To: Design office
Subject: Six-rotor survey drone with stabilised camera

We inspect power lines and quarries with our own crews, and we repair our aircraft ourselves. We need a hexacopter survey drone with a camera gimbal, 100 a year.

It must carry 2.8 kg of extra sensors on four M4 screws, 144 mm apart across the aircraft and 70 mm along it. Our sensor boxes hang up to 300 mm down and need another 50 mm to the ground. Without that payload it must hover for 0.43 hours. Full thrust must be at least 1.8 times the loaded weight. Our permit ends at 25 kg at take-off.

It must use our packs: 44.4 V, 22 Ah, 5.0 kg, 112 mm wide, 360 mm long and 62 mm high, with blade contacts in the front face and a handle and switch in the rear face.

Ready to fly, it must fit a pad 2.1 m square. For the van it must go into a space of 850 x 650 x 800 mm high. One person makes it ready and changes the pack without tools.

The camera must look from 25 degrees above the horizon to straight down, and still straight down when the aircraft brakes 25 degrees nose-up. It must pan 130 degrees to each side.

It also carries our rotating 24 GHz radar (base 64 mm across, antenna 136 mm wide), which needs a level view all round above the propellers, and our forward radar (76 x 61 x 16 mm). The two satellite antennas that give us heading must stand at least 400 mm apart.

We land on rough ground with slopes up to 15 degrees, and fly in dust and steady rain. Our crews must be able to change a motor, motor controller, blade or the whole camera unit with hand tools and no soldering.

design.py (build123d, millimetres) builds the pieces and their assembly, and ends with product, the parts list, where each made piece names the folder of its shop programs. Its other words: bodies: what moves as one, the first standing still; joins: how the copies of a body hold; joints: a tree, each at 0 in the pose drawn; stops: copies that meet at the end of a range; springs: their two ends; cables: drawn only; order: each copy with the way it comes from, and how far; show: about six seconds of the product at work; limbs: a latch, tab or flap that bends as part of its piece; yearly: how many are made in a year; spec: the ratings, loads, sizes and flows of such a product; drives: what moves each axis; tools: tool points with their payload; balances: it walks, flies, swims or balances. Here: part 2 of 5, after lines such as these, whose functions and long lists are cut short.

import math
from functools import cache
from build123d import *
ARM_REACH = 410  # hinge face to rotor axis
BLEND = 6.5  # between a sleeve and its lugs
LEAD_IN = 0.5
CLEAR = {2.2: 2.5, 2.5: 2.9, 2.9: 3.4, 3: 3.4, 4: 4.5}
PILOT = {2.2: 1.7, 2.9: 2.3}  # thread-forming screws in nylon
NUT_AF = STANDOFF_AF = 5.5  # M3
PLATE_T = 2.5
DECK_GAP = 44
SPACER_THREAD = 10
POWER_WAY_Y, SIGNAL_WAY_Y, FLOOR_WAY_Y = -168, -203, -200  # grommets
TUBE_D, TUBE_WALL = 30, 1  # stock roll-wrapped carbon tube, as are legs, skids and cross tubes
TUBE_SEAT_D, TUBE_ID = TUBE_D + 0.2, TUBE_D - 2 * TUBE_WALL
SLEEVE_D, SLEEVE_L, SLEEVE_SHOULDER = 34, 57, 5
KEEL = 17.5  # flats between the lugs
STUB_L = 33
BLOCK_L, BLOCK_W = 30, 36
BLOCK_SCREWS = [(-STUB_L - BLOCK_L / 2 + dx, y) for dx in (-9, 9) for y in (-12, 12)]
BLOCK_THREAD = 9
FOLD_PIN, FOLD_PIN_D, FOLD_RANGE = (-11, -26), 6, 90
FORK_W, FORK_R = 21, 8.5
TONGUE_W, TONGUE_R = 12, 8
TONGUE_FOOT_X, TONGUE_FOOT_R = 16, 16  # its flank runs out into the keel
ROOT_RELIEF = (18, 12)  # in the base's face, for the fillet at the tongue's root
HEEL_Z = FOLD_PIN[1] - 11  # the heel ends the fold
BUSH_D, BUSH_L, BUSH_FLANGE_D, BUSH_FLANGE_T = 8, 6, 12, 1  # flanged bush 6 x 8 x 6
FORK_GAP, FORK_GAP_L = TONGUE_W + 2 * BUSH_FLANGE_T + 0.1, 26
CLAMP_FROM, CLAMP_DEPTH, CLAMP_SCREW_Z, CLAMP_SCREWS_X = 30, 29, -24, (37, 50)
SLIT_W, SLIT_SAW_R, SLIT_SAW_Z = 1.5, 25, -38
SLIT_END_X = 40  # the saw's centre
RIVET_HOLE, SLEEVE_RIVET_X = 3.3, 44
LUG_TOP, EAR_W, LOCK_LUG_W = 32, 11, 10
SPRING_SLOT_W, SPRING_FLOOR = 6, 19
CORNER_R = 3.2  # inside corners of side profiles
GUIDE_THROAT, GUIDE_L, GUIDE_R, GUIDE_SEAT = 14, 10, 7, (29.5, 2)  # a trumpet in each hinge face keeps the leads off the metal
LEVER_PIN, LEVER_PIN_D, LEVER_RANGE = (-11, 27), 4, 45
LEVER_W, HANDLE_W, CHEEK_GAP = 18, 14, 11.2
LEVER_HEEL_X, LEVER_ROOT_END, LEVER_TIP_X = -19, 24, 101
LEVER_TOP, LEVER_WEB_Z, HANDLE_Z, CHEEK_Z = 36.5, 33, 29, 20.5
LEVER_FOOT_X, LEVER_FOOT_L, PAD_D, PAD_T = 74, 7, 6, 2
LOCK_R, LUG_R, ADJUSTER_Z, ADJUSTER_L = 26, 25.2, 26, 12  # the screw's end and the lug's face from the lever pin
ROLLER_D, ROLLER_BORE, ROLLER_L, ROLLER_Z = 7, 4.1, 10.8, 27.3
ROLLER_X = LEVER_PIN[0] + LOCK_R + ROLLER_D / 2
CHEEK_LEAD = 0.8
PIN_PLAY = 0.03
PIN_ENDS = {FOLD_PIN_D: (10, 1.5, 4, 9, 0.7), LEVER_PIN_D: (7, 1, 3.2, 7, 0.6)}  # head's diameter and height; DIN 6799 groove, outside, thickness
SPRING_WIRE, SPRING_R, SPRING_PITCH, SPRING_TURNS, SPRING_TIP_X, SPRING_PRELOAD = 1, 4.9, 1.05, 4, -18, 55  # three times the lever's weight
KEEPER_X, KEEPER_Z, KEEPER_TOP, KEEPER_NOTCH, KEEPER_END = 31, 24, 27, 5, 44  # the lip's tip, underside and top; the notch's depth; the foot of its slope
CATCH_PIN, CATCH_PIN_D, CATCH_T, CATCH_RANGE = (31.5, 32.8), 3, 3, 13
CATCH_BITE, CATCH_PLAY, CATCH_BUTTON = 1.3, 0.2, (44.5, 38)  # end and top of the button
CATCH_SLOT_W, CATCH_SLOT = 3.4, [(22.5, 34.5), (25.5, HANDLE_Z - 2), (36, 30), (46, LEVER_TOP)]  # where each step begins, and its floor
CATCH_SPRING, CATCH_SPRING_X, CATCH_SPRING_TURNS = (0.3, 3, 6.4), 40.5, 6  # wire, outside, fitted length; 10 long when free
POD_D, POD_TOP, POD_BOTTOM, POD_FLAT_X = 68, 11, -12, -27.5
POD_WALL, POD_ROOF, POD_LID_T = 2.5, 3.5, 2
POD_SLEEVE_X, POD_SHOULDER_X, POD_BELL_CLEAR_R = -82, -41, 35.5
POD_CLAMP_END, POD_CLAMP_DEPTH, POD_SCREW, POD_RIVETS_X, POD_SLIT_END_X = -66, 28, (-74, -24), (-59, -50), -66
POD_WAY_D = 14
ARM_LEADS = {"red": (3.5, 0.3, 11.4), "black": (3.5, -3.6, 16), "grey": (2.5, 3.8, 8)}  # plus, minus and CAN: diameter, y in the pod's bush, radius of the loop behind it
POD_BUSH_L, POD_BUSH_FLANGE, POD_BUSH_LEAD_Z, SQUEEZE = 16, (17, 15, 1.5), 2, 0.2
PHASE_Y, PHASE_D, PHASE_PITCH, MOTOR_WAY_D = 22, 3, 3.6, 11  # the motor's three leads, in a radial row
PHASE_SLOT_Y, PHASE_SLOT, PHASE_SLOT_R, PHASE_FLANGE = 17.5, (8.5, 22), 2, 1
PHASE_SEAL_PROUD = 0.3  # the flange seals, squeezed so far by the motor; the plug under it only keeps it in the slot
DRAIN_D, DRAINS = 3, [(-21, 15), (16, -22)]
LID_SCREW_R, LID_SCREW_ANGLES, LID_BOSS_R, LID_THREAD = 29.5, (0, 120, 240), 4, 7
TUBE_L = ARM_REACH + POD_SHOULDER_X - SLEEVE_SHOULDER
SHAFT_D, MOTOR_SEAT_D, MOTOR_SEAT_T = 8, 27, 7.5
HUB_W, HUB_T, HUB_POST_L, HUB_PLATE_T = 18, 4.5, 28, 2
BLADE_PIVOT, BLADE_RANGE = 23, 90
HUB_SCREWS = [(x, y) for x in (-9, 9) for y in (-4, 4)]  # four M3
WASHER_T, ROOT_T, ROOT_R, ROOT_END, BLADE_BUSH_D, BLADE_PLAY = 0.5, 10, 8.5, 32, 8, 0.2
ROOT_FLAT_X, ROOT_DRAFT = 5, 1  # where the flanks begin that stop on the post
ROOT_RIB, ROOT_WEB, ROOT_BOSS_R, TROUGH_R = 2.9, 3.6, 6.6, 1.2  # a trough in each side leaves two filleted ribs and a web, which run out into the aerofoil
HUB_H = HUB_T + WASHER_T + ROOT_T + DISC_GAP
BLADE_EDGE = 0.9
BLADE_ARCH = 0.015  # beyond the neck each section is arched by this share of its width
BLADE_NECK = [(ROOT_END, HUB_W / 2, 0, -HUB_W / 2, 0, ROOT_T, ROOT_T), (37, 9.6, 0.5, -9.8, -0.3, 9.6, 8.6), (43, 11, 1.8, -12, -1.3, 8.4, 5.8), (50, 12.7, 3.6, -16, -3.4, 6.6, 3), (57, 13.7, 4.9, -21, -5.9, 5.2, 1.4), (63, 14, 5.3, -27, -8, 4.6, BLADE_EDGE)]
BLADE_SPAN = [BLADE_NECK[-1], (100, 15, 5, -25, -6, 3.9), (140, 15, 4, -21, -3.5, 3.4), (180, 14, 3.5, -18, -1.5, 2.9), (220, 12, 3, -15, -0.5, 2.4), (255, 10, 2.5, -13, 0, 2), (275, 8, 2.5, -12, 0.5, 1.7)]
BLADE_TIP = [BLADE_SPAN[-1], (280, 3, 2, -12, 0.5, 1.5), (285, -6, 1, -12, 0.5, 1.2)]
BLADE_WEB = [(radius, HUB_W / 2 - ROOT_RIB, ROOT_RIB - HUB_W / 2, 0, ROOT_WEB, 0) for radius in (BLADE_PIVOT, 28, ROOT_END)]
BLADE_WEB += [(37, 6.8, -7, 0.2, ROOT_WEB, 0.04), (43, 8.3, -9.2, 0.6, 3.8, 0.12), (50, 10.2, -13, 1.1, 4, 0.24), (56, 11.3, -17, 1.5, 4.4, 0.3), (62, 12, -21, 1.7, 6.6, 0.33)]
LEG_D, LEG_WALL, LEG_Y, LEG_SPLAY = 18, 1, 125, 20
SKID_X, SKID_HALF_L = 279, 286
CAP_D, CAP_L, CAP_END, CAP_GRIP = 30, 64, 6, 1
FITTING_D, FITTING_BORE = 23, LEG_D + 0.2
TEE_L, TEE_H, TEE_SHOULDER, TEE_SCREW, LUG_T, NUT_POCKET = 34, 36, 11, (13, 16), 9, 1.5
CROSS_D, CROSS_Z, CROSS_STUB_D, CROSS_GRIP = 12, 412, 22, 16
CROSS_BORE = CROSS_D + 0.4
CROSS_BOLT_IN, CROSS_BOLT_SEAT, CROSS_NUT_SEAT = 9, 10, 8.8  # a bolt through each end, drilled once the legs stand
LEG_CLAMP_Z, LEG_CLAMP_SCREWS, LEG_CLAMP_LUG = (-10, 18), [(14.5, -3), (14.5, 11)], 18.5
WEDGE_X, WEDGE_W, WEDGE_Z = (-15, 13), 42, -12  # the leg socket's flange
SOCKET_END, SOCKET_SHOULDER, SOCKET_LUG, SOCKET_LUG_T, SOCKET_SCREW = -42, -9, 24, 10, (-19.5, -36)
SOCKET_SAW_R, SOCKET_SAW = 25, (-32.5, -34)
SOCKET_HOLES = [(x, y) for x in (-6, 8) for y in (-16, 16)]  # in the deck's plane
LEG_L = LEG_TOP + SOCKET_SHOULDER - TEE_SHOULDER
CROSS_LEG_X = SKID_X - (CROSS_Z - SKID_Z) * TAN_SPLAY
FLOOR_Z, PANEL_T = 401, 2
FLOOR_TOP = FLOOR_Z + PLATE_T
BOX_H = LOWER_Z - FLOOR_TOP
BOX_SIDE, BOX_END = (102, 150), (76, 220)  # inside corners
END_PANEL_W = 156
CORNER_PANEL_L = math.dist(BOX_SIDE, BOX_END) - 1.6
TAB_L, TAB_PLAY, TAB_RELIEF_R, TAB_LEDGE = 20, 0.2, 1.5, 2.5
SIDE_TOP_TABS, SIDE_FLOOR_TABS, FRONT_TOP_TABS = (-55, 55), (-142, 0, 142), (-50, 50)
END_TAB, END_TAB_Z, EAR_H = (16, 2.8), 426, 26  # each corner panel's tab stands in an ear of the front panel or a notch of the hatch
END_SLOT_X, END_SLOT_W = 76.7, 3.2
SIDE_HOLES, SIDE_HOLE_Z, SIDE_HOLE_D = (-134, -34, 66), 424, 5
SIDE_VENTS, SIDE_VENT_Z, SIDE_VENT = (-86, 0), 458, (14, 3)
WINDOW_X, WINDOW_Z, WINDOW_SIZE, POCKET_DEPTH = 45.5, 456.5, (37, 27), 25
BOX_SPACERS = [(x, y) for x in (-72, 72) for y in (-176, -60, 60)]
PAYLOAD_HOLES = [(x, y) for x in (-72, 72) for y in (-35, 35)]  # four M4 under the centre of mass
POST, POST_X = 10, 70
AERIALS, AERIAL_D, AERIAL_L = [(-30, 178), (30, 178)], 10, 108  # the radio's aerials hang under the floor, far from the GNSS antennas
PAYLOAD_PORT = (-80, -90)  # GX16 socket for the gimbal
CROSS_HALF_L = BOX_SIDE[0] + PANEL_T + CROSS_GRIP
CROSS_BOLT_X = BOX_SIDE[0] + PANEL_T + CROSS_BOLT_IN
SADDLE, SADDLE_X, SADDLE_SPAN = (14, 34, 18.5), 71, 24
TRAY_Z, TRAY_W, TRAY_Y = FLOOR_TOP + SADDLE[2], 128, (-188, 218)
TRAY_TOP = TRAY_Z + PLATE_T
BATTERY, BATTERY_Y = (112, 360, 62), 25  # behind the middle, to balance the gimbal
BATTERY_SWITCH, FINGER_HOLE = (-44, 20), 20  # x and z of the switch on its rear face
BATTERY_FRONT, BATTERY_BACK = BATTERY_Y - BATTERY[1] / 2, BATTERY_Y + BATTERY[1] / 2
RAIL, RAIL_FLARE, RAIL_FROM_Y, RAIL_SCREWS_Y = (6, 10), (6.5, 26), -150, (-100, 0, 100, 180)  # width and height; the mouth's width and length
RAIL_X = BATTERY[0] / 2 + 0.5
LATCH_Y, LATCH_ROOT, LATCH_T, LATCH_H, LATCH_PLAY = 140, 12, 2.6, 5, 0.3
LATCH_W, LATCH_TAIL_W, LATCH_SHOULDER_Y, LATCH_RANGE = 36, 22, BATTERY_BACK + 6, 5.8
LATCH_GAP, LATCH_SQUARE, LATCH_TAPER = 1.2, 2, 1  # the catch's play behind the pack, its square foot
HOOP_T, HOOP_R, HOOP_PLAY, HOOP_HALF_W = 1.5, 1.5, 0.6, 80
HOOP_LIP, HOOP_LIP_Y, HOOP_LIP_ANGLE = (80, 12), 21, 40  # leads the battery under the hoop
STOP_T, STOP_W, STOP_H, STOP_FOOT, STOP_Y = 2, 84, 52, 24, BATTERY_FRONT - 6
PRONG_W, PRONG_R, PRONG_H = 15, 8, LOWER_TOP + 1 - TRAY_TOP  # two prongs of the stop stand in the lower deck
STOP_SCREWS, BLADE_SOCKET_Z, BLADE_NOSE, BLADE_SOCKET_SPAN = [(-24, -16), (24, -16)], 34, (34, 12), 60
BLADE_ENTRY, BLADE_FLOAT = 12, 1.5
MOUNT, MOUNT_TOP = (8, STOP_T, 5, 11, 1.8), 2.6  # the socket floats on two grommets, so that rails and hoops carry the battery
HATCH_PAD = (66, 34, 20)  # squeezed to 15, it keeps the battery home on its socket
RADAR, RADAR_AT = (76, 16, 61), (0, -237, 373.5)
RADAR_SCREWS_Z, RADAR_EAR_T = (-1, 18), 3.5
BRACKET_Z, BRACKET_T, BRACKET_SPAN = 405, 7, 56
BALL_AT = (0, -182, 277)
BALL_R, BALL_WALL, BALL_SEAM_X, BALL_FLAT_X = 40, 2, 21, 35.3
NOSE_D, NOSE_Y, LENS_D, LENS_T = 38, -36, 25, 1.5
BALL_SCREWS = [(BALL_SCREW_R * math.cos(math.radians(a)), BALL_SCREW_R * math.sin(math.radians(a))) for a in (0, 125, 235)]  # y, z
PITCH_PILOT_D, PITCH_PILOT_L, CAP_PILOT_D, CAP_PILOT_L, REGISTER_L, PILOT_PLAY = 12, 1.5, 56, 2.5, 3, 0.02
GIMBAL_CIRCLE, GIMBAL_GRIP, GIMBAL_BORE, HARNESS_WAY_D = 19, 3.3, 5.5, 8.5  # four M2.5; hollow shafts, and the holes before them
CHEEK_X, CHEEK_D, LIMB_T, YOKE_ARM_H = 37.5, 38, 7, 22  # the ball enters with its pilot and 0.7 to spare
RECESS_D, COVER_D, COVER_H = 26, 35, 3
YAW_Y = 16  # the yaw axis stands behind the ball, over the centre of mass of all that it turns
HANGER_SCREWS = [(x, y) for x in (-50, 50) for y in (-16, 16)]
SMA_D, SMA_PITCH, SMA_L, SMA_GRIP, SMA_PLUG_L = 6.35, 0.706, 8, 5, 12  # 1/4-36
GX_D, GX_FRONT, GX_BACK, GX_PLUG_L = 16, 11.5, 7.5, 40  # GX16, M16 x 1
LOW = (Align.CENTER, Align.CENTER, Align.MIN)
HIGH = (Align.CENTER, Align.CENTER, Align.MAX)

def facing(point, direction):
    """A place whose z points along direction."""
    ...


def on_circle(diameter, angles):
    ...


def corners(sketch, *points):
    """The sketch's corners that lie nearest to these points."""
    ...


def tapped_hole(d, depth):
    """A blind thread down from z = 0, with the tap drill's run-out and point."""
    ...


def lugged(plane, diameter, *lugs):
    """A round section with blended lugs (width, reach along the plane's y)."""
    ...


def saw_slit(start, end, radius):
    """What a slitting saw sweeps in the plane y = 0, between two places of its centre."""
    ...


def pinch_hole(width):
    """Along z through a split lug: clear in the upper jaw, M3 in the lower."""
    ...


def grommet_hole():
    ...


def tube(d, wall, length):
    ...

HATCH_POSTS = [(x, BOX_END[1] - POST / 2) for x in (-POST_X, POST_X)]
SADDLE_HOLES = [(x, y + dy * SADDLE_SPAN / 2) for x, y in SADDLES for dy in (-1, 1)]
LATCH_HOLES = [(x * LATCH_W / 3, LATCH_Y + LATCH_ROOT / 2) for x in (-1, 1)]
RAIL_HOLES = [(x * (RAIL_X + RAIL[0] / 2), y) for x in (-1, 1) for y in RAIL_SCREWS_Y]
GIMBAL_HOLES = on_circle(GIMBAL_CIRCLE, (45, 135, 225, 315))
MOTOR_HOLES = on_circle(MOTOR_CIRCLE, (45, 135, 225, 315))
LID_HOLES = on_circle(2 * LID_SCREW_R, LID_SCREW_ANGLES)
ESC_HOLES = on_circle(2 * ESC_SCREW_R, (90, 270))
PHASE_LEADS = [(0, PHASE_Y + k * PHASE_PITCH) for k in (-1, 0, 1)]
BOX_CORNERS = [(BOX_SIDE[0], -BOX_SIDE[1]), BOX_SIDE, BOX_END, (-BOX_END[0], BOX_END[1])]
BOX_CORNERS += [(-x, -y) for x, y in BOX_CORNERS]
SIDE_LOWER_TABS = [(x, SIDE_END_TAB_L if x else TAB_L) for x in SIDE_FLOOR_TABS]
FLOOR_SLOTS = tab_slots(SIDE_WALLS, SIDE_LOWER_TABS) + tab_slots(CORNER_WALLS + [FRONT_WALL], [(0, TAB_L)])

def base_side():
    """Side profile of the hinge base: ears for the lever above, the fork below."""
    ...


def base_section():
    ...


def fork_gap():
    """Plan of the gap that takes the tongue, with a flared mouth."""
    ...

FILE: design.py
@cache
def make_hinge_base():
    with BuildPart() as base:
        extrude(base_section(), amount=-STUB_L)
        extrude(base_side(), amount=BLOCK_W, both=True, mode=Mode.INTERSECT)
        with BuildSketch(Plane.YZ.offset(-STUB_L)):  # the block between the decks
            RectangleRounded(BLOCK_W, DECK_GAP, 2)
        extrude(amount=-BLOCK_L)
        with Locations(facing((0, 0, 0), (1, 0, 0))):  # cable way
            CounterBoreHole(TUBE_ID / 2, GUIDE_SEAT[0] / 2, GUIDE_SEAT[1])
        with BuildSketch(Plane.YZ):  # room for the tongue's root
            with Locations((0, -GUIDE_SEAT[0] / 2)):
                SlotOverall(*ROOT_RELIEF)
        extrude(amount=-GUIDE_SEAT[1], mode=Mode.SUBTRACT)
        extrude(fork_gap(), amount=SLEEVE_D, dir=(0, 0, -1), mode=Mode.SUBTRACT)
        with Locations((0, 0, SPRING_FLOOR)):  # room for the lever's spring
            Box(2 * FORK_GAP_L, SPRING_SLOT_W, SLEEVE_D, align=LOW, mode=Mode.SUBTRACT)
        for (x, z), d in ((FOLD_PIN, FOLD_PIN_D), (LEVER_PIN, LEVER_PIN_D)):
            with Locations(facing((x, 0, z), (0, 1, 0))):
                Hole(d / 2)
        with Locations(*[facing((x, y, side * DECK_GAP / 2), (0, 0, side)) for x, y in BLOCK_SCREWS for side in (-1, 1)]):
            add(tapped_hole(4, BLOCK_THREAD), mode=Mode.SUBTRACT)
    return base.part


def sleeve_side():
    """Side profile of the hinge sleeve: the lock's lug and the catch's keeper above; the tongue, with its stop face behind, and the clamp below."""
    heel_x, tongue_top, tongue_z = FOLD_PIN[0] - FORK_R, FOLD_PIN[1] + TONGUE_R, FOLD_PIN[1] - TONGUE_R
    face_x, notch_x = LEVER_PIN[0] + LUG_R, KEEPER_X + KEEPER_NOTCH
    keeper = [(KEEPER_END, KEEL), (notch_x, KEEPER_TOP), (KEEPER_X, KEEPER_TOP), (KEEPER_X, KEEPER_Z), (notch_x, KEEPER_Z), (notch_x, KEEL)]
    with BuildSketch(Plane.XZ) as side:
        with Locations(LEVER_PIN):
            Circle(LUG_R)
        Rectangle(SLEEVE_L, LUG_TOP, align=Align.MIN, mode=Mode.INTERSECT)
        Polygon((0, KEEL), (0, tongue_top), (heel_x, tongue_top), (heel_x, HEEL_Z), (heel_x + 3, HEEL_Z), (-2, tongue_z), (TONGUE_FOOT_X, -KEEL), (CLAMP_FROM, -KEEL), (CLAMP_FROM, -CLAMP_DEPTH), (SLEEVE_L, -CLAMP_DEPTH), (SLEEVE_L, KEEL), *keeper, align=None)
        fillet(corners(side, (heel_x, tongue_top), (-2, tongue_z)), TONGUE_R)
        fillet(corners(side, (TONGUE_FOOT_X, -KEEL)), TONGUE_FOOT_R)
        fillet(corners(side, (face_x, LUG_TOP), (CLAMP_FROM, -CLAMP_DEPTH)), 2)
        fillet(corners(side, (face_x - 2, KEEL), (0, tongue_top), (CLAMP_FROM, -KEEL), keeper[0], keeper[1], *keeper[4:]), CORNER_R)
        fillet(corners(side, keeper[2]), 1.5)
    return side.sketch


TONGUE, LOCK_LUG, LOCK_LUG_L = (TONGUE_W, HEEL_Z - 1), (LOCK_LUG_W, LUG_TOP + 1), KEEPER_END + 2


@cache
def make_hinge_sleeve():
    with BuildPart() as sleeve:
        extrude(lugged(Plane.YZ, SLEEVE_D, LOCK_LUG, TONGUE), amount=LOCK_LUG_L)
        extrude(lugged(Plane.YZ, SLEEVE_D, TONGUE), amount=SLEEVE_L)
        extrude(lugged(Plane.YZ, SLEEVE_D, TONGUE), amount=-FORK_GAP_L)  # the tongue
        extrude(sleeve_side(), amount=SLEEVE_D, both=True, mode=Mode.INTERSECT)
        with Locations(facing((SLEEVE_L, 0, 0), (1, 0, 0))):
            Hole(TUBE_ID / 2)
            CounterSinkHole(TUBE_SEAT_D / 2, TUBE_SEAT_D / 2 + LEAD_IN, SLEEVE_L - SLEEVE_SHOULDER, 90)
        with Locations(facing((0, 0, 0), (1, 0, 0))):  # the seat of the cable guide
            Cylinder(GUIDE_SEAT[0] / 2, GUIDE_SEAT[1], align=LOW, mode=Mode.SUBTRACT)
        with Locations(facing((0, 0, ADJUSTER_Z), (1, 0, 0))):  # M6 for the lock's set screw
            Cylinder(3, LEVER_PIN[0] + LOCK_R, align=LOW, mode=Mode.SUBTRACT)
        with Locations(facing((FOLD_PIN[0], 0, FOLD_PIN[1]), (0, 1, 0))):
            Hole(BUSH_D / 2)
        with Locations(*[facing((x, 0, CLAMP_SCREW_Z), (0, 1, 0)) for x in CLAMP_SCREWS_X]):
            add(pinch_hole(TONGUE_W), mode=Mode.SUBTRACT)
        add(saw_slit((2 * SLEEVE_L, SLIT_SAW_Z), (SLIT_END_X, SLIT_SAW_Z), SLIT_SAW_R), mode=Mode.SUBTRACT)
        with Locations(facing((SLEEVE_RIVET_X, 0, 0), (0, 1, 0))):
            Cylinder(RIVET_HOLE / 2, SLEEVE_D, align=LOW, mode=Mode.SUBTRACT)
    return sleeve.part


@cache
def make_cable_guide():
    throat, body, flange = GUIDE_THROAT / 2, TUBE_ID / 2 - 0.15, GUIDE_SEAT[0] / 2 - 0.15
    mouth, seat = -0.3, -GUIDE_SEAT[1]  # it lies below the hinge face, which carries the load
    with BuildPart() as guide:
        with BuildSketch(Plane.XZ) as section:
            Polygon((throat, mouth), (throat, -GUIDE_L), (throat + 2.5, -GUIDE_L), (body, seat - 3), (body, seat), (flange, seat), (flange, mouth), align=None)
            fillet(corners(section, (throat, mouth)), GUIDE_R)
            fillet(corners(section, (throat, -GUIDE_L)), 2)
        revolve(axis=Axis.Z)
    return guide.part


def lever_side():
    pad_z, heel, toe = TUBE_D / 2 + PAD_T, LEVER_FOOT_X - LEVER_FOOT_L / 2, LEVER_FOOT_X + LEVER_FOOT_L / 2
    blade_z = LEVER_TOP - 2.5
    nose = [(LEVER_TIP_X - 6.5, blade_z), (LEVER_TIP_X - 2, HANDLE_Z), (LEVER_TIP_X, HANDLE_Z + 1.5), (LEVER_TIP_X - 5, LEVER_TOP)]
    with BuildSketch(Plane.XZ) as side:
        Polygon((LEVER_HEEL_X, LEVER_TOP), (LEVER_HEEL_X, HANDLE_Z), (LEVER_PIN[0] - 3, CHEEK_Z), (LEVER_ROOT_END, CHEEK_Z), (LEVER_ROOT_END, HANDLE_Z), (heel - 2, HANDLE_Z), (heel, pad_z), (toe, pad_z), (toe + 5, blade_z), *nose, align=None)
        fillet(corners(side, (LEVER_ROOT_END, HANDLE_Z), (heel - 2, HANDLE_Z), (toe + 5, blade_z), nose[0]), CORNER_R)
        fillet(corners(side, (LEVER_PIN[0] - 3, CHEEK_Z), (LEVER_ROOT_END, CHEEK_Z), nose[3]), 4)
        fillet(corners(side, (LEVER_HEEL_X, LEVER_TOP), nose[1], nose[2]), 1)
    return side.sketch


def catch_slots():
    """From, to and floor of the lever's three slots: the catch's nose rests in the first, its spring stands in the second, its leg passes the third."""
    (nose, ledge), (leg, through), (tail, floor), (end, _) = CATCH_SLOT
    return [(nose, end, ledge), (leg, end, floor), (leg, tail, through)]


@cache
def make_lock_lever():
    with BuildPart() as lever:
        extrude(lever_side(), amount=HANDLE_W / 2, both=True)
        with BuildPart():  # the wider root
            extrude(lever_side(), amount=LEVER_W / 2, both=True)
            split(bisect_by=Plane.YZ.offset(LEVER_ROOT_END - 4), keep=Keep.BOTTOM)
        with BuildSketch(Plane.XY.offset(LEVER_WEB_Z)):  # between the cheeks
            with Locations((LEVER_ROOT_END + 5, 0)):
                RectangleRounded(2 * LEVER_ROOT_END + 12, CHEEK_GAP, CORNER_R, align=(Align.MAX, Align.CENTER))
        extrude(amount=-SLEEVE_D, mode=Mode.SUBTRACT)
        with BuildSketch(Plane.YZ):  # the cheeks' lead-in
            with Locations((0, CHEEK_Z)):
                Trapezoid(CHEEK_GAP + 2 * CHEEK_LEAD, 2 * CHEEK_LEAD, 45, align=(Align.CENTER, Align.MIN))
        extrude(amount=LEVER_ROOT_END, both=True, mode=Mode.SUBTRACT)
        for start, end, floor in catch_slots():
            with BuildSketch(Plane.XY.offset(floor)):
                with Locations(((start + end) / 2, 0)):
                    SlotOverall(end - start, CATCH_SLOT_W)
            extrude(amount=LEVER_TOP - floor, mode=Mode.SUBTRACT)
        for (x, z), d in ((LEVER_PIN, LEVER_PIN_D), ((ROLLER_X, ROLLER_Z), LEVER_PIN_D), (CATCH_PIN, CATCH_PIN_D)):
            with Locations(facing((x, 0, z), (0, 1, 0))):
                Hole(d / 2)
    return lever.part


@cache
def make_safety_catch():
    """Drawn in the arm's x and z."""
    (pin_x, pin_z), (end, top) = CATCH_PIN, CATCH_BUTTON
    (nose, ledge), _, (_, floor), _ = CATCH_SLOT
    back, front, toe_x, toe_z = pin_x - 4.5, KEEPER_X - 0.3, KEEPER_X + CATCH_BITE, KEEPER_Z - CATCH_PLAY
    seat, half, belly = floor + CATCH_SPRING[2], CATCH_SPRING[1] / 2 + 0.3, pin_z + 0.7
    leg = [(back, ledge), (back, KEEL + 2), (front - 1.5, KEEL + 2), (toe_x, toe_z - 0.5), (toe_x, toe_z), (front, toe_z), (front, KEEPER_TOP + 1.5), (pin_x + 4, pin_z - 2.7), (pin_x + 4, belly)]
    tail = [(CATCH_SPRING_X - half, belly), (CATCH_SPRING_X - half, seat), (CATCH_SPRING_X + half, seat), (CATCH_SPRING_X + half, belly), (end, belly), (end, top), (pin_x + 6, top), (pin_x + 4, LEVER_TOP)]
    with BuildPart() as catch:
        with BuildSketch() as outline:
            Polygon((nose + 1.5, LEVER_TOP), (nose + 1.5, ledge), *leg, *tail, align=None)
            fillet(corners(outline, leg[1], tail[5], tail[6]), 1)
            with Locations(CATCH_PIN):
                Circle(CATCH_PIN_D / 2 + 0.1, mode=Mode.SUBTRACT)
        extrude(amount=CATCH_T)
    return catch.part


def pin_profile(d, grip):
    """Radius and z of a headed pin with a DIN 6799 groove; z = 0 under the head."""
    head_d, head_h, groove_d, _, clip_t = PIN_ENDS[d]
    r, groove, end = (d - PIN_PLAY) / 2, -grip - 0.1, -grip - 2.2
    return [(0, end), (r - 0.3, end), (r, end + 0.3), (r, groove - clip_t - 0.1), (groove_d / 2, groove - clip_t - 0.1), (groove_d / 2, groove), (r, groove), (r, 0), (head_d / 2, 0), (head_d / 2, head_h - 0.3), (head_d / 2 - 0.3, head_h), (0, head_h)]


def turned(profile):
    with BuildPart() as part:
        with BuildSketch(Plane.XZ):
            Polygon(*profile, align=None)
        revolve(axis=Axis.Z)
    return part.part


@cache
def make_fold_pin():
    return turned(pin_profile(FOLD_PIN_D, FORK_W))


@cache
def make_lever_pin():
    return turned(pin_profile(LEVER_PIN_D, LEVER_W))


@cache
def make_lock_roller():
    with BuildPart() as roller:
        Cylinder(ROLLER_D / 2, ROLLER_L)
        chamfer(roller.edges().filter_by(GeomType.CIRCLE), 0.3)
        Hole(ROLLER_BORE / 2)
    return roller.part


def spring_leg(face_z, side):
    """A leg of the lever's spring, about the lever pin: the angle at which it leaves the coil, and its length."""
    tip = Vector(SPRING_TIP_X - LEVER_PIN[0], face_z - side * SPRING_WIRE / 2 - LEVER_PIN[1])
    return math.degrees(math.atan2(tip.Y, tip.X) - side * math.acos(SPRING_R / tip.length)), math.sqrt(tip.length**2 - SPRING_R**2)


@cache
def spring_path():
    """From the lower leg's tip round the coil to the upper leg's; the coil's axis is z."""
    (start, lower), (end, upper) = spring_leg(SPRING_FLOOR, -1), spring_leg(LEVER_WEB_Z, 1)
    turns = SPRING_TURNS + (end - start) % 360 / 360
    coil = Helix(SPRING_PITCH, turns * SPRING_PITCH, SPRING_R, (0, 0, -turns * SPRING_PITCH / 2)).rotate(Axis.Z, start)
    enter, leave = (Vector(0, 1, 0).rotate(Axis.Z, angle) for angle in (start, end))
    return [Line(coil @ 0 - enter * lower, coil @ 0), coil, Line(coil @ 1, coil @ 1 + leave * upper)], turns


@cache
def make_lever_spring():
    lower, coil, upper = spring_path()[0]
    with BuildPart() as spring:
        with BuildSketch(Plane(coil @ 0, z_dir=coil % 0)):
            Circle(SPRING_WIRE / 2)
        sweep(path=coil, is_frenet=True)
        ends = spring.faces().filter_by(GeomType.PLANE).sort_by(Axis.Z)
        extrude(ends[0], amount=lower.length, dir=-(lower % 0))
        extrude(ends[-1], amount=upper.length, dir=upper % 0)
    return spring.part


# x and side; the tube is pushed home, the motor set upright, and the holes are drilled through those of the fittings
ARM_RIVETS = [(SLEEVE_RIVET_X, 1)] + [(ARM_REACH + x, side) for x in POD_RIVETS_X for side in (1, -1)]


@cache
def make_arm_tube():
    with BuildPart() as arm:
        add(tube(TUBE_D, TUBE_WALL, TUBE_L))
        with Locations(*[facing((0, 0, x - SLEEVE_SHOULDER), (0, side, 0)) for x, side in ARM_RIVETS]):
            Cylinder(RIVET_HOLE / 2, TUBE_D, align=LOW, mode=Mode.SUBTRACT)
    return arm.part


def pod_plan(inset):
    """Round, with a flat toward the arm."""
    with BuildSketch() as plan:
        Circle(POD_D / 2 - inset)
        split(bisect_by=Plane.YZ.offset(POD_FLAT_X + inset))
    return plan.sketch


def pod_room():
    """Plan of the controller's room, between the three bosses of the lid."""
    with BuildSketch() as room:
        add(pod_plan(POD_WALL))
        with PolarLocations(LID_SCREW_R, len(LID_SCREW_ANGLES)):
            SlotCenterPoint((LID_BOSS_R, 0), (0, 0), 2 * LID_BOSS_R, mode=Mode.SUBTRACT)
        offset(amount=-CORNER_R - 1)
        offset(amount=CORNER_R + 1)
    return room.sketch


def pod_section():
    return lugged(Plane.YZ.offset(POD_SLEEVE_X), SLEEVE_D, (TONGUE_W, -POD_CLAMP_DEPTH))


def pod_keel():
    """What is cut from the clamp's lug, so that it ends in a keel."""
    with BuildSketch(Plane.XZ) as side:
        with Locations((POD_CLAMP_END, -KEEL)):
            Rectangle(POD_D, POD_D, align=(Align.MIN, Align.MAX))
        fillet(corners(side, (POD_CLAMP_END, -KEEL)), CORNER_R + 1)
    return side.sketch


def phase_slot(margin=0):
    """Plan of the roof's opening for the motor's leads, wider all round by a margin."""
    with BuildSketch() as slot:
        with Locations((0, PHASE_SLOT_Y)):
            RectangleRounded(PHASE_SLOT[0] + 2 * margin, PHASE_SLOT[1] + 2 * margin, PHASE_SLOT_R + margin)
    return slot.sketch

@cache
def make_motor_pod():
    with BuildPart() as pod:
        extrude(pod_section(), amount=POD_FLAT_X - POD_SLEEVE_X)
        extrude(pod_keel(), amount=SLEEVE_D, both=True, mode=Mode.SUBTRACT)
        with Locations((0, 0, POD_TOP)):  # room for the motor's bell
            Cylinder(POD_BELL_CLEAR_R, SLEEVE_D, align=LOW, mode=Mode.SUBTRACT)
        with BuildSketch(Plane.XY.offset(POD_BOTTOM)):
            add(pod_plan(0))
        extrude(amount=POD_TOP - POD_BOTTOM)
        with BuildSketch(Plane.XY.offset(POD_BOTTOM)):
            add(pod_room())
        extrude(amount=POD_TOP - POD_ROOF - POD_BOTTOM, mode=Mode.SUBTRACT)
        with Locations(facing((POD_SLEEVE_X, 0, 0), (-1, 0, 0))):
            CounterSinkHole(TUBE_SEAT_D / 2, TUBE_SEAT_D / 2 + LEAD_IN, POD_SHOULDER_X - POD_SLEEVE_X, 90)
        with Locations(facing((POD_SLEEVE_X, 0, 0), (-1, 0, 0))):
            Cylinder(POD_WAY_D / 2, POD_FLAT_X + 2 * POD_WALL - POD_SLEEVE_X, align=HIGH, mode=Mode.SUBTRACT)
        with Locations(*[(x, y, POD_TOP) for x, y in MOTOR_HOLES]):
            Cylinder(CLEAR[4] / 2, POD_ROOF, align=HIGH, mode=Mode.SUBTRACT)
        for margin, depth in ((0, POD_ROOF), (PHASE_FLANGE, PHASE_FLANGE)):
            extrude(Plane.XY.offset(POD_TOP) * phase_slot(margin), amount=-depth, mode=Mode.SUBTRACT)
        with Locations(*[facing((x, y, POD_BOTTOM), (0, 0, -1)) for x, y in LID_HOLES]):
            add(tapped_hole(3, LID_THREAD), mode=Mode.SUBTRACT)
        with Locations(facing((POD_SCREW[0], 0, POD_SCREW[1]), (0, 1, 0))):
            add(pinch_hole(TONGUE_W), mode=Mode.SUBTRACT)
        add(saw_slit((2 * POD_SLEEVE_X, SLIT_SAW_Z), (POD_SLIT_END_X, SLIT_SAW_Z), SLIT_SAW_R), mode=Mode.SUBTRACT)
        with Locations(*[facing((x, 0, 0), (0, 1, 0)) for x in POD_RIVETS_X]):
            Hole(RIVET_HOLE / 2)
    return pod.part


@cache
def make_pod_cable_bush():
    """Grips the arm's leads; z = 0 is the pod's wall, and the roof clocks its flange."""
    width, height, thickness = POD_BUSH_FLANGE
    with BuildPart() as bush:
        Cylinder(POD_WAY_D / 2 + SQUEEZE, POD_BUSH_L, align=HIGH)
        chamfer(bush.edges().sort_by(Axis.Z)[0], LEAD_IN)
        with BuildSketch():
            RectangleRounded(width, height, 3)
        extrude(amount=thickness)
        for d, y, _ in ARM_LEADS.values():
            with Locations((y, POD_BUSH_LEAD_Z)):
                Hole(d / 2 - SQUEEZE)
    return bush.part


@cache
def make_phase_seal():
    """Sits on the motor's leads; z = 0 is the motor's seat."""
    with BuildPart() as seal:
        extrude(phase_slot(SQUEEZE), amount=-POD_ROOF)
        chamfer(seal.edges().group_by(Axis.Z)[0], LEAD_IN)
        extrude(Plane.XY.offset(PHASE_SEAL_PROUD) * phase_slot(PHASE_FLANGE - SQUEEZE), amount=-PHASE_FLANGE - PHASE_SEAL_PROUD)
        with Locations(*PHASE_LEADS):
            Hole(PHASE_D / 2 - SQUEEZE)
    return seal.part


@cache
def make_pod_lid():
    with BuildPart() as lid:
        with BuildSketch():
            add(pod_plan(0.3))
        extrude(amount=POD_LID_T)
        with Locations(*LID_HOLES, *ESC_HOLES):
            Hole(CLEAR[3] / 2)
        with Locations(*DRAINS):
            Hole(DRAIN_D / 2)
    return lid.part


# ======== Propellers


def hub_plan():
    with BuildSketch() as plan:
        SlotCenterToCenter(2 * BLADE_PIVOT, HUB_W)
    return plan.sketch


@cache
def make_propeller_hub():
    with BuildPart() as hub:
        extrude(hub_plan(), amount=HUB_T)
        Box(HUB_POST_L, HUB_W, HUB_H, align=LOW)  # the post, on which the blades stop
        Hole(SHAFT_D / 2)
        with Locations(*HUB_SCREWS):
            Hole(CLEAR[3] / 2)
        with GridLocations(2 * BLADE_PIVOT, 0, 2, 1):
            Hole(2)
    return hub.part


@cache
def make_hub_plate():
    with BuildPart() as plate:
        extrude(hub_plan(), amount=HUB_PLATE_T)
        with Locations(*HUB_SCREWS):
            Hole(CLEAR[3] / 2)
        with GridLocations(2 * BLADE_PIVOT, 0, 2, 1):
            Hole(2.1)
    return plate.part


def aerofoil(radius, lead_y, lead_z, trail_y, trail_z, thickness, edge=BLADE_EDGE):
    """A blade's section, about the blade's pivot: a cambered back, a nearly flat face and two blunt edges, drafted from their middles."""
    lead, trail = Vector(radius - BLADE_PIVOT, lead_y, lead_z), Vector(radius - BLADE_PIVOT, trail_y, trail_z)
    draft = Vector(0, edge / 2 * math.tan(math.radians(ROOT_DRAFT)), 0)
    stations = ((0, 0), (0.08, 0.62), (0.3, 1), (0.65, 0.7), (1, 0))
    arch = BLADE_ARCH * (lead_y - trail_y) if radius > BLADE_NECK[-1][0] else 0
    back, face = ([lead - draft + (trail - lead + draft * 2) * along + Vector(0, 0, 4 * arch * along * (1 - along) + side * (edge / 2 + share * height * (thickness - edge))) for along, height in stations] for side, share in ((1, 0.7), (-1, 0.3)))
    steps = [math.sqrt(along) for along, _ in stations]
    trailing, leading = (Wire.make_polygon(points, close=False).edges() for points in ((back[-1], trail, face[-1]), (face[0], lead, back[0])))
    return Face(Wire([Edge.make_spline(back, parameters=steps), *trailing, Edge.make_spline(face, parameters=steps), *leading]))


def trough(radius, lead_y, trail_y, z, thickness, slope, side):
    """Section of the room between the ribs, above the web or below it."""
    floor, top = [(y, z + side * thickness / 2 + slope * y) for y in (trail_y, lead_y)], z + side * 1.4 * ROOT_T
    with BuildSketch(Plane.YZ.offset(radius - BLADE_PIVOT)) as section:
        Polygon(*[*floor, (lead_y + 0.4, top), (trail_y - 0.4, top)][::side], align=None)
        fillet(corners(section, *floor), TROUGH_R)
    return section.sketch


@cache
def make_blade_ccw():
    stop, end = BLADE_PIVOT - HUB_POST_L / 2, ROOT_END - BLADE_PIVOT
    (x, y), = on_circle(2 * ROOT_R, [math.degrees(math.atan2(stop, ROOT_FLAT_X) + math.acos(ROOT_R / math.hypot(stop, ROOT_FLAT_X)))])
    with BuildPart() as blade:
        with BuildSketch() as root:
            Circle(ROOT_R)
            Polygon((x, -y), (ROOT_FLAT_X, -stop), (end + 1, -stop), (end + 1, stop), (ROOT_FLAT_X, stop), (x, y), align=None)
            split(bisect_by=Plane.YZ.offset(0.2 - ROOT_R))  # a flat for the gate
        extrude(root.sketch, amount=ROOT_T / 2, taper=ROOT_DRAFT)
        split(bisect_by=Plane.YZ.offset(end), keep=Keep.BOTTOM)
        mirror(about=Plane.XY)
        for rows in (BLADE_NECK, BLADE_SPAN, BLADE_TIP):
            loft([aerofoil(*row) for row in rows])
        with BuildPart(mode=Mode.SUBTRACT):  # the troughs, which end at the eye's boss
            for side in (1, -1):
                loft([trough(*row, side) for row in BLADE_WEB])
            with BuildPart(mode=Mode.INTERSECT):
                with BuildSketch() as plan:
                    Rectangle(BLADE_WEB[-1][0], 2 * (stop - ROOT_RIB + 0.1), align=(Align.MIN, Align.CENTER))
                    Circle(ROOT_BOSS_R, mode=Mode.SUBTRACT)
                    fillet(plan.vertices().group_by(Axis.X)[0], TROUGH_R + 0.3)
                    with Locations((ROOT_BOSS_R + 2, 0)):
                        Rectangle(BLADE_WEB[-1][0], 4 * HUB_W, align=(Align.MIN, Align.CENTER))
                extrude(amount=2 * ROOT_T, taper=-ROOT_DRAFT)
                mirror(about=Plane.XY)
        Hole((BLADE_BUSH_D + BLADE_PLAY) / 2)
    return blade.part


@cache
def make_blade_cw():
    with BuildPart() as blade:
        add(make_blade_ccw())
        mirror(about=Plane.XZ, mode=Mode.REPLACE)
    return blade.part


BLADE_BUSH = (4.2, BLADE_BUSH_D, HUB_H - HUB_T)  # bore, outside, length; the bolt clamps it, and the blade turns on it


@cache
def make_blade_bush():
    with BuildPart() as bush:
        Cylinder(BLADE_BUSH[1] / 2, BLADE_BUSH[2])
        chamfer(bush.edges().filter_by(GeomType.CIRCLE), 0.3)
        Hole(BLADE_BUSH[0] / 2)
    return bush.part


# ======== Landing gear

DECK_PLANE = Plane.XY.rotated((0, LEG_SPLAY, 0))  # the deck's underside, seen from the top of a leg


def socket_flange():
    with BuildSketch(Plane.XY.offset(WEDGE_Z)) as flange:
        with Locations((sum(WEDGE_X) / 2, 0)):
            RectangleRounded(WEDGE_X[1] - WEDGE_X[0], WEDGE_W, 4)
    return flange.sketch


def socket_section():
    return lugged(Plane((0, 0, SOCKET_END), x_dir=(0, 1, 0), z_dir=(0, 0, 1)), FITTING_D, (SOCKET_LUG_T, SOCKET_LUG))


def socket_relief():
    """What is cut from the pinch lug, which is short."""
    corner = (WEDGE_X[0], SOCKET_SCREW[1] + 5)
    with BuildSketch(Plane.XZ) as side:
        with Locations(corner):
            Rectangle(2 * WEDGE_W, 2 * WEDGE_W, align=(Align.MAX, Align.MIN))
        fillet(corners(side, corner), BLEND)
    return side.sketch


@cache
def make_leg_socket():
    with BuildPart() as socket:
        extrude(socket_flange(), amount=-2 * WEDGE_Z)
        split(bisect_by=DECK_PLANE, keep=Keep.BOTTOM)
        extrude(socket_section(), amount=WEDGE_Z - SOCKET_END)
        extrude(socket_relief(), amount=WEDGE_W, both=True, mode=Mode.SUBTRACT)
        with Locations(facing((0, 0, SOCKET_END), (0, 0, -1))):
            CounterSinkHole(FITTING_BORE / 2, FITTING_BORE / 2 + LEAD_IN, SOCKET_SHOULDER - SOCKET_END, 90)
        with Locations(*[DECK_PLANE.location * Pos(x, y) for x, y in SOCKET_HOLES]):
            Cylinder(2, -2 * WEDGE_Z, align=HIGH, mode=Mode.SUBTRACT)
        with Locations(facing((SOCKET_SCREW[0], 0, SOCKET_SCREW[1]), (0, 1, 0))):
            add(pinch_hole(SOCKET_LUG_T), mode=Mode.SUBTRACT)
        add(saw_slit((SOCKET_SAW[0], 2 * SOCKET_END), SOCKET_SAW, SOCKET_SAW_R), mode=Mode.SUBTRACT)
    return socket.part


@cache
def make_leg():
    return tube(LEG_D, LEG_WALL, LEG_L)


@cache
def make_skid():
    return tube(LEG_D, LEG_WALL, 2 * SKID_HALF_L)


@cache
def make_cross_tube():
    with BuildPart() as cross:
        add(tube(CROSS_D, LEG_WALL, 2 * CROSS_HALF_L))
        with Locations(*[facing((0, 0, CROSS_HALF_L + side * CROSS_BOLT_X), (1, 0, 0)) for side in (-1, 1)]):
            Hole(1.6)
    return cross.part


@cache
def make_skid_tee():
    with BuildPart() as tee:
        Cylinder(FITTING_D / 2, TEE_L, rotation=(90, 0, 0))
        Cylinder(FITTING_D / 2 - 0.3, TEE_H, align=LOW)
        with BuildSketch(Plane.YZ) as web:  # webs for the two pinch screws
            Polygon((-TEE_L / 2, 0), (TEE_L / 2, 0), (TEE_L / 2, TEE_SCREW[1] + 4), (LEG_D / 2, TEE_H - 4), (-LEG_D / 2, TEE_H - 4), (-TEE_L / 2, TEE_SCREW[1] + 4), align=None)
            fillet(web.vertices().group_by(Axis.Y)[1], 5)
        extrude(amount=LUG_T / 2, both=True)
        with Locations(*[facing((LUG_T / 2, y * TEE_SCREW[0], TEE_SCREW[1]), (1, 0, 0)) for y in (-1, 1)]):
            Cylinder(3, FITTING_D, align=LOW, mode=Mode.SUBTRACT)
            Hole(CLEAR[3] / 2)
        with BuildSketch(Plane.YZ.offset(NUT_POCKET - LUG_T / 2)):
            with Locations(*[(y * TEE_SCREW[0], TEE_SCREW[1]) for y in (-1, 1)]):
                RegularPolygon(NUT_AF / 2 + 0.1, 6, major_radius=False, rotation=30)
        extrude(amount=-FITTING_D, mode=Mode.SUBTRACT)
        with Locations(*[facing((0, side * TEE_L / 2, 0), (0, side, 0)) for side in (-1, 1)]):
            CounterSinkHole(FITTING_BORE / 2, FITTING_BORE / 2 + LEAD_IN, counter_sink_angle=90)
        with Locations((0, 0, TEE_H)):
            CounterSinkHole(FITTING_BORE / 2, FITTING_BORE / 2 + LEAD_IN, TEE_H - TEE_SHOULDER, 90)
        Box(SLIT_W, TEE_L, TEE_H, align=LOW, mode=Mode.SUBTRACT)
    return tee.part


@cache
def make_leg_clamp():
    low, high = LEG_CLAMP_Z
    stub = CROSS_LEG_X - BOX_SIDE[0] - PANEL_T
    inboard = Plane(Vector(-stub, 0, 0).rotate(Axis.Y, LEG_SPLAY), z_dir=Vector(-1, 0, 0).rotate(Axis.Y, LEG_SPLAY))
    with BuildPart() as clamp:
        with BuildSketch(Plane.XY.offset(low)):
            Circle(FITTING_D / 2)
            RectangleRounded(LEG_CLAMP_LUG, LUG_T, 1, align=(Align.MIN, Align.CENTER))
        extrude(amount=high - low)
        with Locations(inboard.location):  # the socket of the cross tube
            Cylinder(CROSS_STUB_D / 2, stub - 4, align=HIGH)
            CounterSinkHole(CROSS_BORE / 2, CROSS_BORE / 2 + LEAD_IN, CROSS_GRIP + 0.5, 90)
        bolt = Rot(0, LEG_SPLAY, 0) * Pos(CROSS_BOLT_IN - stub, 0, 0)
        with Locations(bolt * facing((0, 0, -CROSS_BOLT_SEAT), (0, 0, -1))):
            Cylinder(4.2, 2, align=LOW, mode=Mode.SUBTRACT)
            Cylinder(1.6, 2 * CROSS_BOLT_SEAT, align=HIGH, mode=Mode.SUBTRACT)
        with BuildSketch(bolt * Pos(0, 0, CROSS_NUT_SEAT)):  # holds the nut
            RegularPolygon(NUT_AF / 2 + 0.15, 6, major_radius=False)
        extrude(amount=CROSS_STUB_D / 2 - CROSS_NUT_SEAT, mode=Mode.SUBTRACT)
        with Locations(facing((0, 0, low), (0, 0, -1))):
            CounterSinkHole(FITTING_BORE / 2, FITTING_BORE / 2 + LEAD_IN, counter_sink_angle=90)
        with Locations(*[facing((x, 0, z), (0, 1, 0)) for x, z in LEG_CLAMP_SCREWS]):
            Hole(CLEAR[3] / 2)
        Box(LEG_CLAMP_LUG + 1, SLIT_W, 4 * high, align=(Align.MIN, Align.CENTER, Align.CENTER), mode=Mode.SUBTRACT)
    return clamp.part


@cache
def make_skid_cap():
    with BuildPart() as cap:
        Cylinder(CAP_D / 2, CAP_L, align=LOW)
        fillet(cap.edges().filter_by(GeomType.CIRCLE).sort_by(Axis.Z)[0], 2)
        with Locations((0, 0, CAP_L)):
            CounterSinkHole((LEG_D - CAP_GRIP) / 2, LEG_D / 2 + 1, CAP_L - CAP_END, 90)
    return cap.part


# ======== Battery box


def panel_outline(length, upper, lower):
    """A wall of the box, with tabs (x, length) that are trapped in the deck and the floor; each has a relief at its root for the cutter."""
    with BuildSketch() as panel:
        Rectangle(length, BOX_H, align=(Align.CENTER, Align.MIN))
        for tabs, y in ((upper, BOX_H), (lower, 0)):
            for x, tab in tabs:
                with Locations((x, y)):
                    RectangleRounded(tab, 2 * PLATE_T, LEAD_IN)
                    with GridLocations(tab + 2 * TAB_RELIEF_R, 0, 2, 1):
                        Circle(TAB_RELIEF_R, mode=Mode.SUBTRACT)
    return panel.sketch


@cache
def make_side_panel():
    with BuildPart() as panel:
        with BuildSketch():
            add(panel_outline(2 * BOX_SIDE[1], [(x, TAB_L) for x in SIDE_TOP_TABS], SIDE_LOWER_TABS))
            with Locations((-LEG_Y, BOX_H), (LEG_Y, BOX_H)):  # round the leg sockets
                RectangleRounded(WEDGE_W + 2, 32, 2, mode=Mode.SUBTRACT)
                RectangleRounded(FITTING_D + 3, 100, 10, mode=Mode.SUBTRACT)
            with Locations((0, BOX_H)):  # under the side arm's screws
                RectangleRounded(BLOCK_W + 2, 8, 2, mode=Mode.SUBTRACT)
            with Locations((-LEG_Y, 0), (LEG_Y, 0)):  # over the cross tubes
                SlotCenterToCenter(2 * (CROSS_Z - FLOOR_TOP), CROSS_BORE, rotation=90, mode=Mode.SUBTRACT)
            with Locations(*[(x, SIDE_VENT_Z - FLOOR_TOP) for x in SIDE_VENTS]):
                SlotOverall(*SIDE_VENT, mode=Mode.SUBTRACT)
        extrude(amount=PANEL_T)
        with Locations(*[(x, SIDE_HOLE_Z - FLOOR_TOP) for x in SIDE_HOLES]):
            Hole(SIDE_HOLE_D / 2)
    return panel.part


@cache
def make_corner_panel():
    with BuildPart() as panel:
        with BuildSketch():
            add(panel_outline(CORNER_PANEL_L, [(0, TAB_L)], [(0, TAB_L)]))
            with Locations((CORNER_PANEL_L / 2, END_TAB_Z - FLOOR_TOP)):
                RectangleRounded(2 * END_TAB[1], END_TAB[0], LEAD_IN)
                with GridLocations(0, END_TAB[0] + 2 * TAB_RELIEF_R, 1, 2):
                    Circle(TAB_RELIEF_R, mode=Mode.SUBTRACT)
        extrude(amount=PANEL_T)
    return panel.part


BRACKET_HOLES = [(x * BRACKET_SPAN / 2, BRACKET_Z + BRACKET_T / 2 - FLOOR_TOP) for x in (-1, 1)]
HATCH_HOLES = [(x, BOX_H / 2) for x in (-POST_X, POST_X)]
END_SLOTS = [(side * END_SLOT_X, END_TAB_Z - FLOOR_TOP) for side in (-1, 1)]


@cache
def make_front_panel():
    with BuildPart() as panel:
        with BuildSketch() as outline:
            add(panel_outline(END_PANEL_W, [(x, TAB_L) for x in FRONT_TOP_TABS], [(0, TAB_L)]))
            with Locations(*END_SLOTS):
                RectangleRounded(END_SLOT_W + 2 * TAB_LEDGE, EAR_H, 1)
                SlotCenterToCenter(END_TAB[0], END_SLOT_W, rotation=90, mode=Mode.SUBTRACT)
            fillet(corners(outline, *[(math.copysign(END_PANEL_W / 2, x), y + end * EAR_H / 2) for x, y in END_SLOTS for end in (-1, 1)]), TAB_RELIEF_R)
            with Locations((WINDOW_X, WINDOW_Z - FLOOR_TOP)):
                RectangleRounded(*WINDOW_SIZE, 1.5, mode=Mode.SUBTRACT)
        extrude(amount=PANEL_T)
        with Locations(*BRACKET_HOLES):
            Hole(CLEAR[2.9] / 2)
    return panel.part


@cache
def make_hatch():
    with BuildPart() as hatch:
        with BuildSketch():
            with Locations((0, BOX_H / 2)):
                RectangleRounded(END_PANEL_W, BOX_H - 1, 2)
            with Locations((0, BOX_H - 18)), GridLocations(24, 0, 4, 1):  # air for the battery
                SlotOverall(16, 4, mode=Mode.SUBTRACT)
            with Locations(*END_SLOTS):
                RectangleRounded(END_SLOT_W + 1, END_TAB[0] + 1, LEAD_IN, mode=Mode.SUBTRACT)
        extrude(amount=PANEL_T)
        with Locations(*HATCH_HOLES):
            Hole(CLEAR[4] / 2)
        with Locations((-BATTERY_SWITCH[0], TRAY_TOP - FLOOR_TOP + BATTERY_SWITCH[1])):
            Hole(FINGER_HOLE / 2)
    return hatch.part


@cache
def make_hatch_pad():
    with BuildPart() as pad:
        with BuildSketch():
            RectangleRounded(*HATCH_PAD[:2], 5)
        extrude(amount=HATCH_PAD[2])
    return pad.part


@cache
def make_hatch_post():
    with BuildPart() as post:
        Box(POST, POST, BOX_H, align=LOW)
        with Locations(facing((0, 0, BOX_H), (0, 0, 1)), facing((0, 0, 0), (0, 0, -1))):
            add(tapped_hole(3, SPACER_THREAD), mode=Mode.SUBTRACT)
        with Locations(facing((0, 0, BOX_H / 2), (0, 1, 0))):
            Hole(2)
    return post.part


FLOOR_HOLES = BOX_SPACERS + HATCH_POSTS + SADDLE_HOLES + [(x, BALL_AT[1] + YAW_Y + y) for x, y in HANGER_SCREWS] + LATCH_HOLES


@cache
def make_box_floor():
    with BuildPart() as floor:
        with BuildSketch():
            Polygon(*BOX_CORNERS, align=None)
            offset(amount=PANEL_T - TAB_PLAY)
            for place, length in FLOOR_SLOTS:  # ledges round the slots
                with Locations(place):
                    SlotOverall(length + 2 * TAB_LEDGE, PANEL_T + 2 * TAB_LEDGE)
            offset(amount=TAB_LEDGE)
            offset(amount=-TAB_LEDGE)
            for place, length in FLOOR_SLOTS:
                with Locations(place):
                    SlotOverall(length, PANEL_T + TAB_PLAY, mode=Mode.SUBTRACT)
            with GridLocations(0, 2 * LEG_Y / 3 + 20, 1, 2):
                RectangleRounded(110, 84, 14, mode=Mode.SUBTRACT)
        extrude(amount=PLATE_T)
        with Locations(*FLOOR_HOLES):
            Hole(CLEAR[3] / 2)
        for spots, d in ((PAYLOAD_HOLES, CLEAR[4]), (AERIALS, SMA_D + 0.15), ([PAYLOAD_PORT], GX_D + 0.2)):
            with Locations(*spots):
                Hole(d / 2)
        with Locations((0, FLOOR_WAY_Y)):
            add(grommet_hole(), mode=Mode.SUBTRACT)
    return floor.part


@cache
def make_tray_saddle():
    with BuildPart() as saddle:
        with BuildSketch():
            RectangleRounded(*SADDLE[:2], 3)
        extrude(amount=SADDLE[2])
        with Locations(*[facing((side * SADDLE[0] / 2, 0, CROSS_Z - FLOOR_TOP), (side, 0, 0)) for side in (-1, 1)]):
            CounterSinkHole(CROSS_BORE / 2, CROSS_BORE / 2 + LEAD_IN, counter_sink_angle=90)
        with GridLocations(0, SADDLE_SPAN, 1, 2):
            Hole(PILOT[2.9] / 2)
    return saddle.part


STOP_HOLES = [(x, STOP_Y + y) for x, y in STOP_SCREWS]


@cache
def make_battery_tray():
    with BuildPart() as tray:
        with BuildSketch() as plan:
            with Locations((0, sum(TRAY_Y) / 2)):
                Rectangle(TRAY_W, TRAY_Y[1] - TRAY_Y[0])
            with GridLocations(0, 2 * LEG_Y, 1, 2):
                Rectangle(2 * HOOP_HALF_W, SADDLE[1] + 2)
            fillet(plan.vertices(), 4)
            with GridLocations(0, 70, 1, 3):
                RectangleRounded(70, 54, 12, mode=Mode.SUBTRACT)
            with Locations((0, LATCH_SHOULDER_Y)):  # the latch's window
                RectangleRounded(LATCH_W + 1.5, LATCH_SHOULDER_Y - LATCH_Y + 1.5, 1.5, align=(Align.CENTER, Align.MAX), mode=Mode.SUBTRACT)
                Rectangle(LATCH_TAIL_W + 1.5, 2 * LATCH_W, mode=Mode.SUBTRACT)
        extrude(amount=PLATE_T)
        with Locations(*SADDLE_HOLES, *STOP_HOLES, *RAIL_HOLES):
            Hole(CLEAR[3] / 2)
    return tray.part


@cache
def make_battery_rail():
    """Its guiding face is x = 0; turned over, it serves the other side."""
    (width, height), (flare, length), end = RAIL, RAIL_FLARE, TRAY_Y[1]
    with BuildPart() as rail:
        with BuildSketch() as plan:
            Polygon((0, RAIL_FROM_Y), (width, RAIL_FROM_Y), (width, end - length), (flare + 1.5, end), (flare, end), (0, end - length), align=None)
            fillet(corners(plan, (0, end - length)), 30)
        extrude(amount=height / 2, both=True)
        with Locations(*[(width / 2, y) for y in RAIL_SCREWS_Y]):
            Hole(PILOT[2.9] / 2)
    return rail.part


@cache
def make_battery_latch():
    """A block on the floor, a leaf under the battery, a catch with room for the longest pack, and its ramp; z = 0 is the top of the tray."""
    root, face, end, foot = LATCH_Y + LATCH_ROOT, BATTERY_BACK + LATCH_GAP, TRAY_Y[1] + 1, FLOOR_TOP - TRAY_TOP
    top, under = -LATCH_PLAY, -LATCH_PLAY - LATCH_T
    with BuildPart() as latch:
        with BuildSketch(Plane.YZ) as side:
            Polygon((LATCH_Y, top), (LATCH_Y, foot), (root, foot), (root, under), (end, under), (end, -1), (face + LATCH_TAPER + 1.5, LATCH_H), (face + LATCH_TAPER, LATCH_H), (face, LATCH_SQUARE), (face, top), align=None)
            fillet(corners(side, (root, under)), 2)
        extrude(amount=LATCH_W / 2, both=True)
        with BuildSketch(Plane.XY.offset(foot)) as plan:
            with Locations((0, LATCH_SHOULDER_Y - LATCH_PLAY)):
                RectangleRounded(LATCH_W, 2 * (end - LATCH_Y), 1.5, align=(Align.CENTER, Align.MAX))
                Rectangle(LATCH_TAIL_W, LATCH_W)
        extrude(amount=LATCH_H - foot, mode=Mode.INTERSECT)
        with Locations(*[(x, y, foot) for x, y in LATCH_HOLES]):
            Cylinder(PILOT[2.9] / 2, 9, align=LOW, mode=Mode.SUBTRACT)
    return latch.part


def bent_strip(points, thickness, radius):
    """Section of a bent sheet whose middle runs through these points."""
    with BuildSketch() as section:
        with BuildLine():
            FilletPolyline(*points, radius=radius + thickness / 2)
        trace(line_width=thickness)
    return section.sketch


HOOP_X, HOOP_Z = RAIL_X + RAIL[0] + HOOP_PLAY + HOOP_T / 2, BATTERY[2] + HOOP_PLAY + HOOP_T / 2


@cache
def make_battery_hoop():
    half = [(HOOP_X, HOOP_Z), (HOOP_X, HOOP_T / 2), (HOOP_HALF_W, HOOP_T / 2)]
    with BuildPart() as hoop:
        extrude(Plane.XZ * bent_strip([(-x, z) for x, z in reversed(half)] + half, HOOP_T, HOOP_R), amount=SADDLE[1] / 2, both=True)
        knee = Vector(HOOP_LIP_Y, HOOP_Z)
        extrude(Plane.YZ * bent_strip([(0, HOOP_Z), knee, knee + Vector(HOOP_LIP[1], 0).rotate(Axis.Z, HOOP_LIP_ANGLE)], HOOP_T, HOOP_R), amount=HOOP_LIP[0] / 2, both=True)
        with GridLocations(2 * SADDLE_X, SADDLE_SPAN, 2, 2):
            Hole(CLEAR[2.9] / 2)
    return hoop.part


@cache
def make_battery_stop():
    with BuildPart() as stop:
        extrude(Plane.YZ * bent_strip([(-STOP_FOOT, STOP_T / 2), (-STOP_T / 2, STOP_T / 2), (-STOP_T / 2, PRONG_H)], STOP_T, STOP_T), amount=STOP_W / 2, both=True)
        with Locations(*STOP_SCREWS):
            Hole(CLEAR[3] / 2)
        with BuildSketch(Plane.XZ):
            with Locations((0, STOP_H)):
                RectangleRounded(STOP_W - 2 * PRONG_W, PRONG_H, PRONG_R, align=(Align.CENTER, Align.MIN))
            with Locations((0, BLADE_SOCKET_Z)):
                RectangleRounded(BLADE_NOSE[0] + 2 * BLADE_FLOAT, BLADE_NOSE[1] + 2 * BLADE_FLOAT, 2)
                with GridLocations(BLADE_SOCKET_SPAN, 0, 2, 1):
                    Circle(MOUNT[0] / 2)
        extrude(amount=STOP_T, mode=Mode.SUBTRACT)
    return stop.part


@cache
def make_button_pocket():
    width, height = WINDOW_SIZE
    with BuildPart() as pocket:
        with BuildSketch():
            RectangleRounded(width + 14, height + 14, 4)
        extrude(amount=-PANEL_T)
        with BuildSketch():
            RectangleRounded(width + 2 * PANEL_T, height + 2 * PANEL_T, 3)
        extrude(amount=-POCKET_DEPTH - PANEL_T)
        with BuildSketch():
            RectangleRounded(width, height, 1.5)
        extrude(amount=-POCKET_DEPTH, mode=Mode.SUBTRACT)
        Hole(6.15)  # 12 mm push button
    return pocket.part


@cache
def make_radar_bracket():
    width, depth, _ = RADAR
    reach, drop = -BOX_END[1] - PANEL_T - RADAR_AT[1], BRACKET_Z - RADAR_AT[2]
    with BuildPart() as bracket:
        with Locations((0, (reach - depth / 2) / 2, drop)):
            Box(width + 2 * RADAR_EAR_T + 0.4, reach + depth / 2, BRACKET_T, align=LOW)
        fillet(bracket.edges().group_by(Axis.Z)[-1].sort_by(Axis.Y)[:-1], 4)
        with BuildSketch(*[Plane.YZ.offset(side * (width + RADAR_EAR_T + 0.4) / 2) for side in (-1, 1)]):
            SlotCenterPoint((0, drop / 2 - 12), (0, -22), depth - 2)
            with Locations((0, drop)):
                Rectangle(depth - 2, drop, align=(Align.CENTER, Align.MAX))
        extrude(amount=RADAR_EAR_T / 2, both=True)
        with Locations(*[facing((0, 0, z), (1, 0, 0)) for z in RADAR_SCREWS_Z]):
            Hole(CLEAR[3] / 2)
        with Locations(*[facing((x, reach, drop + BRACKET_T / 2), (0, 1, 0)) for x, _ in BRACKET_HOLES]):
            Cylinder(PILOT[2.9] / 2, 12, align=HIGH, mode=Mode.SUBTRACT)
    return bracket.part


# ======== Gimbal


@cache
def motor_seat(recess, way=HARNESS_WAY_D, circle=GIMBAL_CIRCLE, screw=CLEAR[2.5]):
    """What a limb gives up for a motor's screws and cable; the motor bears on z = 0, the limb lies above."""
    with BuildPart() as seat:
        Cylinder(way / 2, LIMB_T, align=LOW)
        with PolarLocations(circle / 2, len(GIMBAL_HOLES), 45):
            Cylinder(screw / 2, LIMB_T, align=LOW)
        if recess:
            with Locations((0, 0, GIMBAL_GRIP)):
                Cylinder(RECESS_D / 2, LIMB_T - GIMBAL_GRIP, align=LOW)
    return seat.part

@cache
def make_ball_shell():
    front = facing((0, NOSE_Y, 0), (0, -1, 0))
    with BuildPart() as shell:
        Sphere(BALL_R, rotation=(0, 90, 0))
        with Locations(front):
            Cylinder(NOSE_D / 2, BALL_R / 2, align=HIGH)
            Cylinder(NOSE_D, BALL_R, align=LOW, mode=Mode.SUBTRACT)
        with BuildPart(mode=Mode.SUBTRACT):  # the room, less the window's seat, the registers and three rails for the caps' screws
            Sphere(BALL_R - BALL_WALL, rotation=(0, 90, 0))
            Box(2 * (BALL_SEAM_X - REGISTER_L), 3 * BALL_R, 3 * BALL_R, mode=Mode.INTERSECT)
            split(bisect_by=Plane.XZ.offset(-NOSE_Y - 5), keep=Keep.BOTTOM)
            with BuildSketch(Plane.YZ):
                for y, z in BALL_SCREWS:
                    SlotCenterPoint((1.2 * y, 1.2 * z), (y, z), 5.5)
            extrude(amount=BALL_R, both=True, mode=Mode.SUBTRACT)
        Box(2 * BALL_SEAM_X, 3 * BALL_R, 3 * BALL_R, mode=Mode.INTERSECT)
        with Locations(*[facing((side * BALL_SEAM_X, 0, 0), (side, 0, 0)) for side in (-1, 1)]):
            CounterSinkHole(CAP_PILOT_D / 2, CAP_PILOT_D / 2 + LEAD_IN, BALL_SEAM_X, 90)
        with Locations(front):
            CounterSinkHole(LENS_D / 2 + 0.15, LENS_D / 2 + 1.5, LENS_T + 1.5, 90)
            Cylinder(LENS_D / 2 - 2, 8, align=HIGH, mode=Mode.SUBTRACT)
        with Locations(*[facing((side * BALL_SEAM_X, y, z), (side, 0, 0)) for side in (-1, 1) for y, z in BALL_SCREWS]):
            Cylinder(PILOT[2.2] / 2, 9, align=HIGH, mode=Mode.SUBTRACT)
    return shell.part
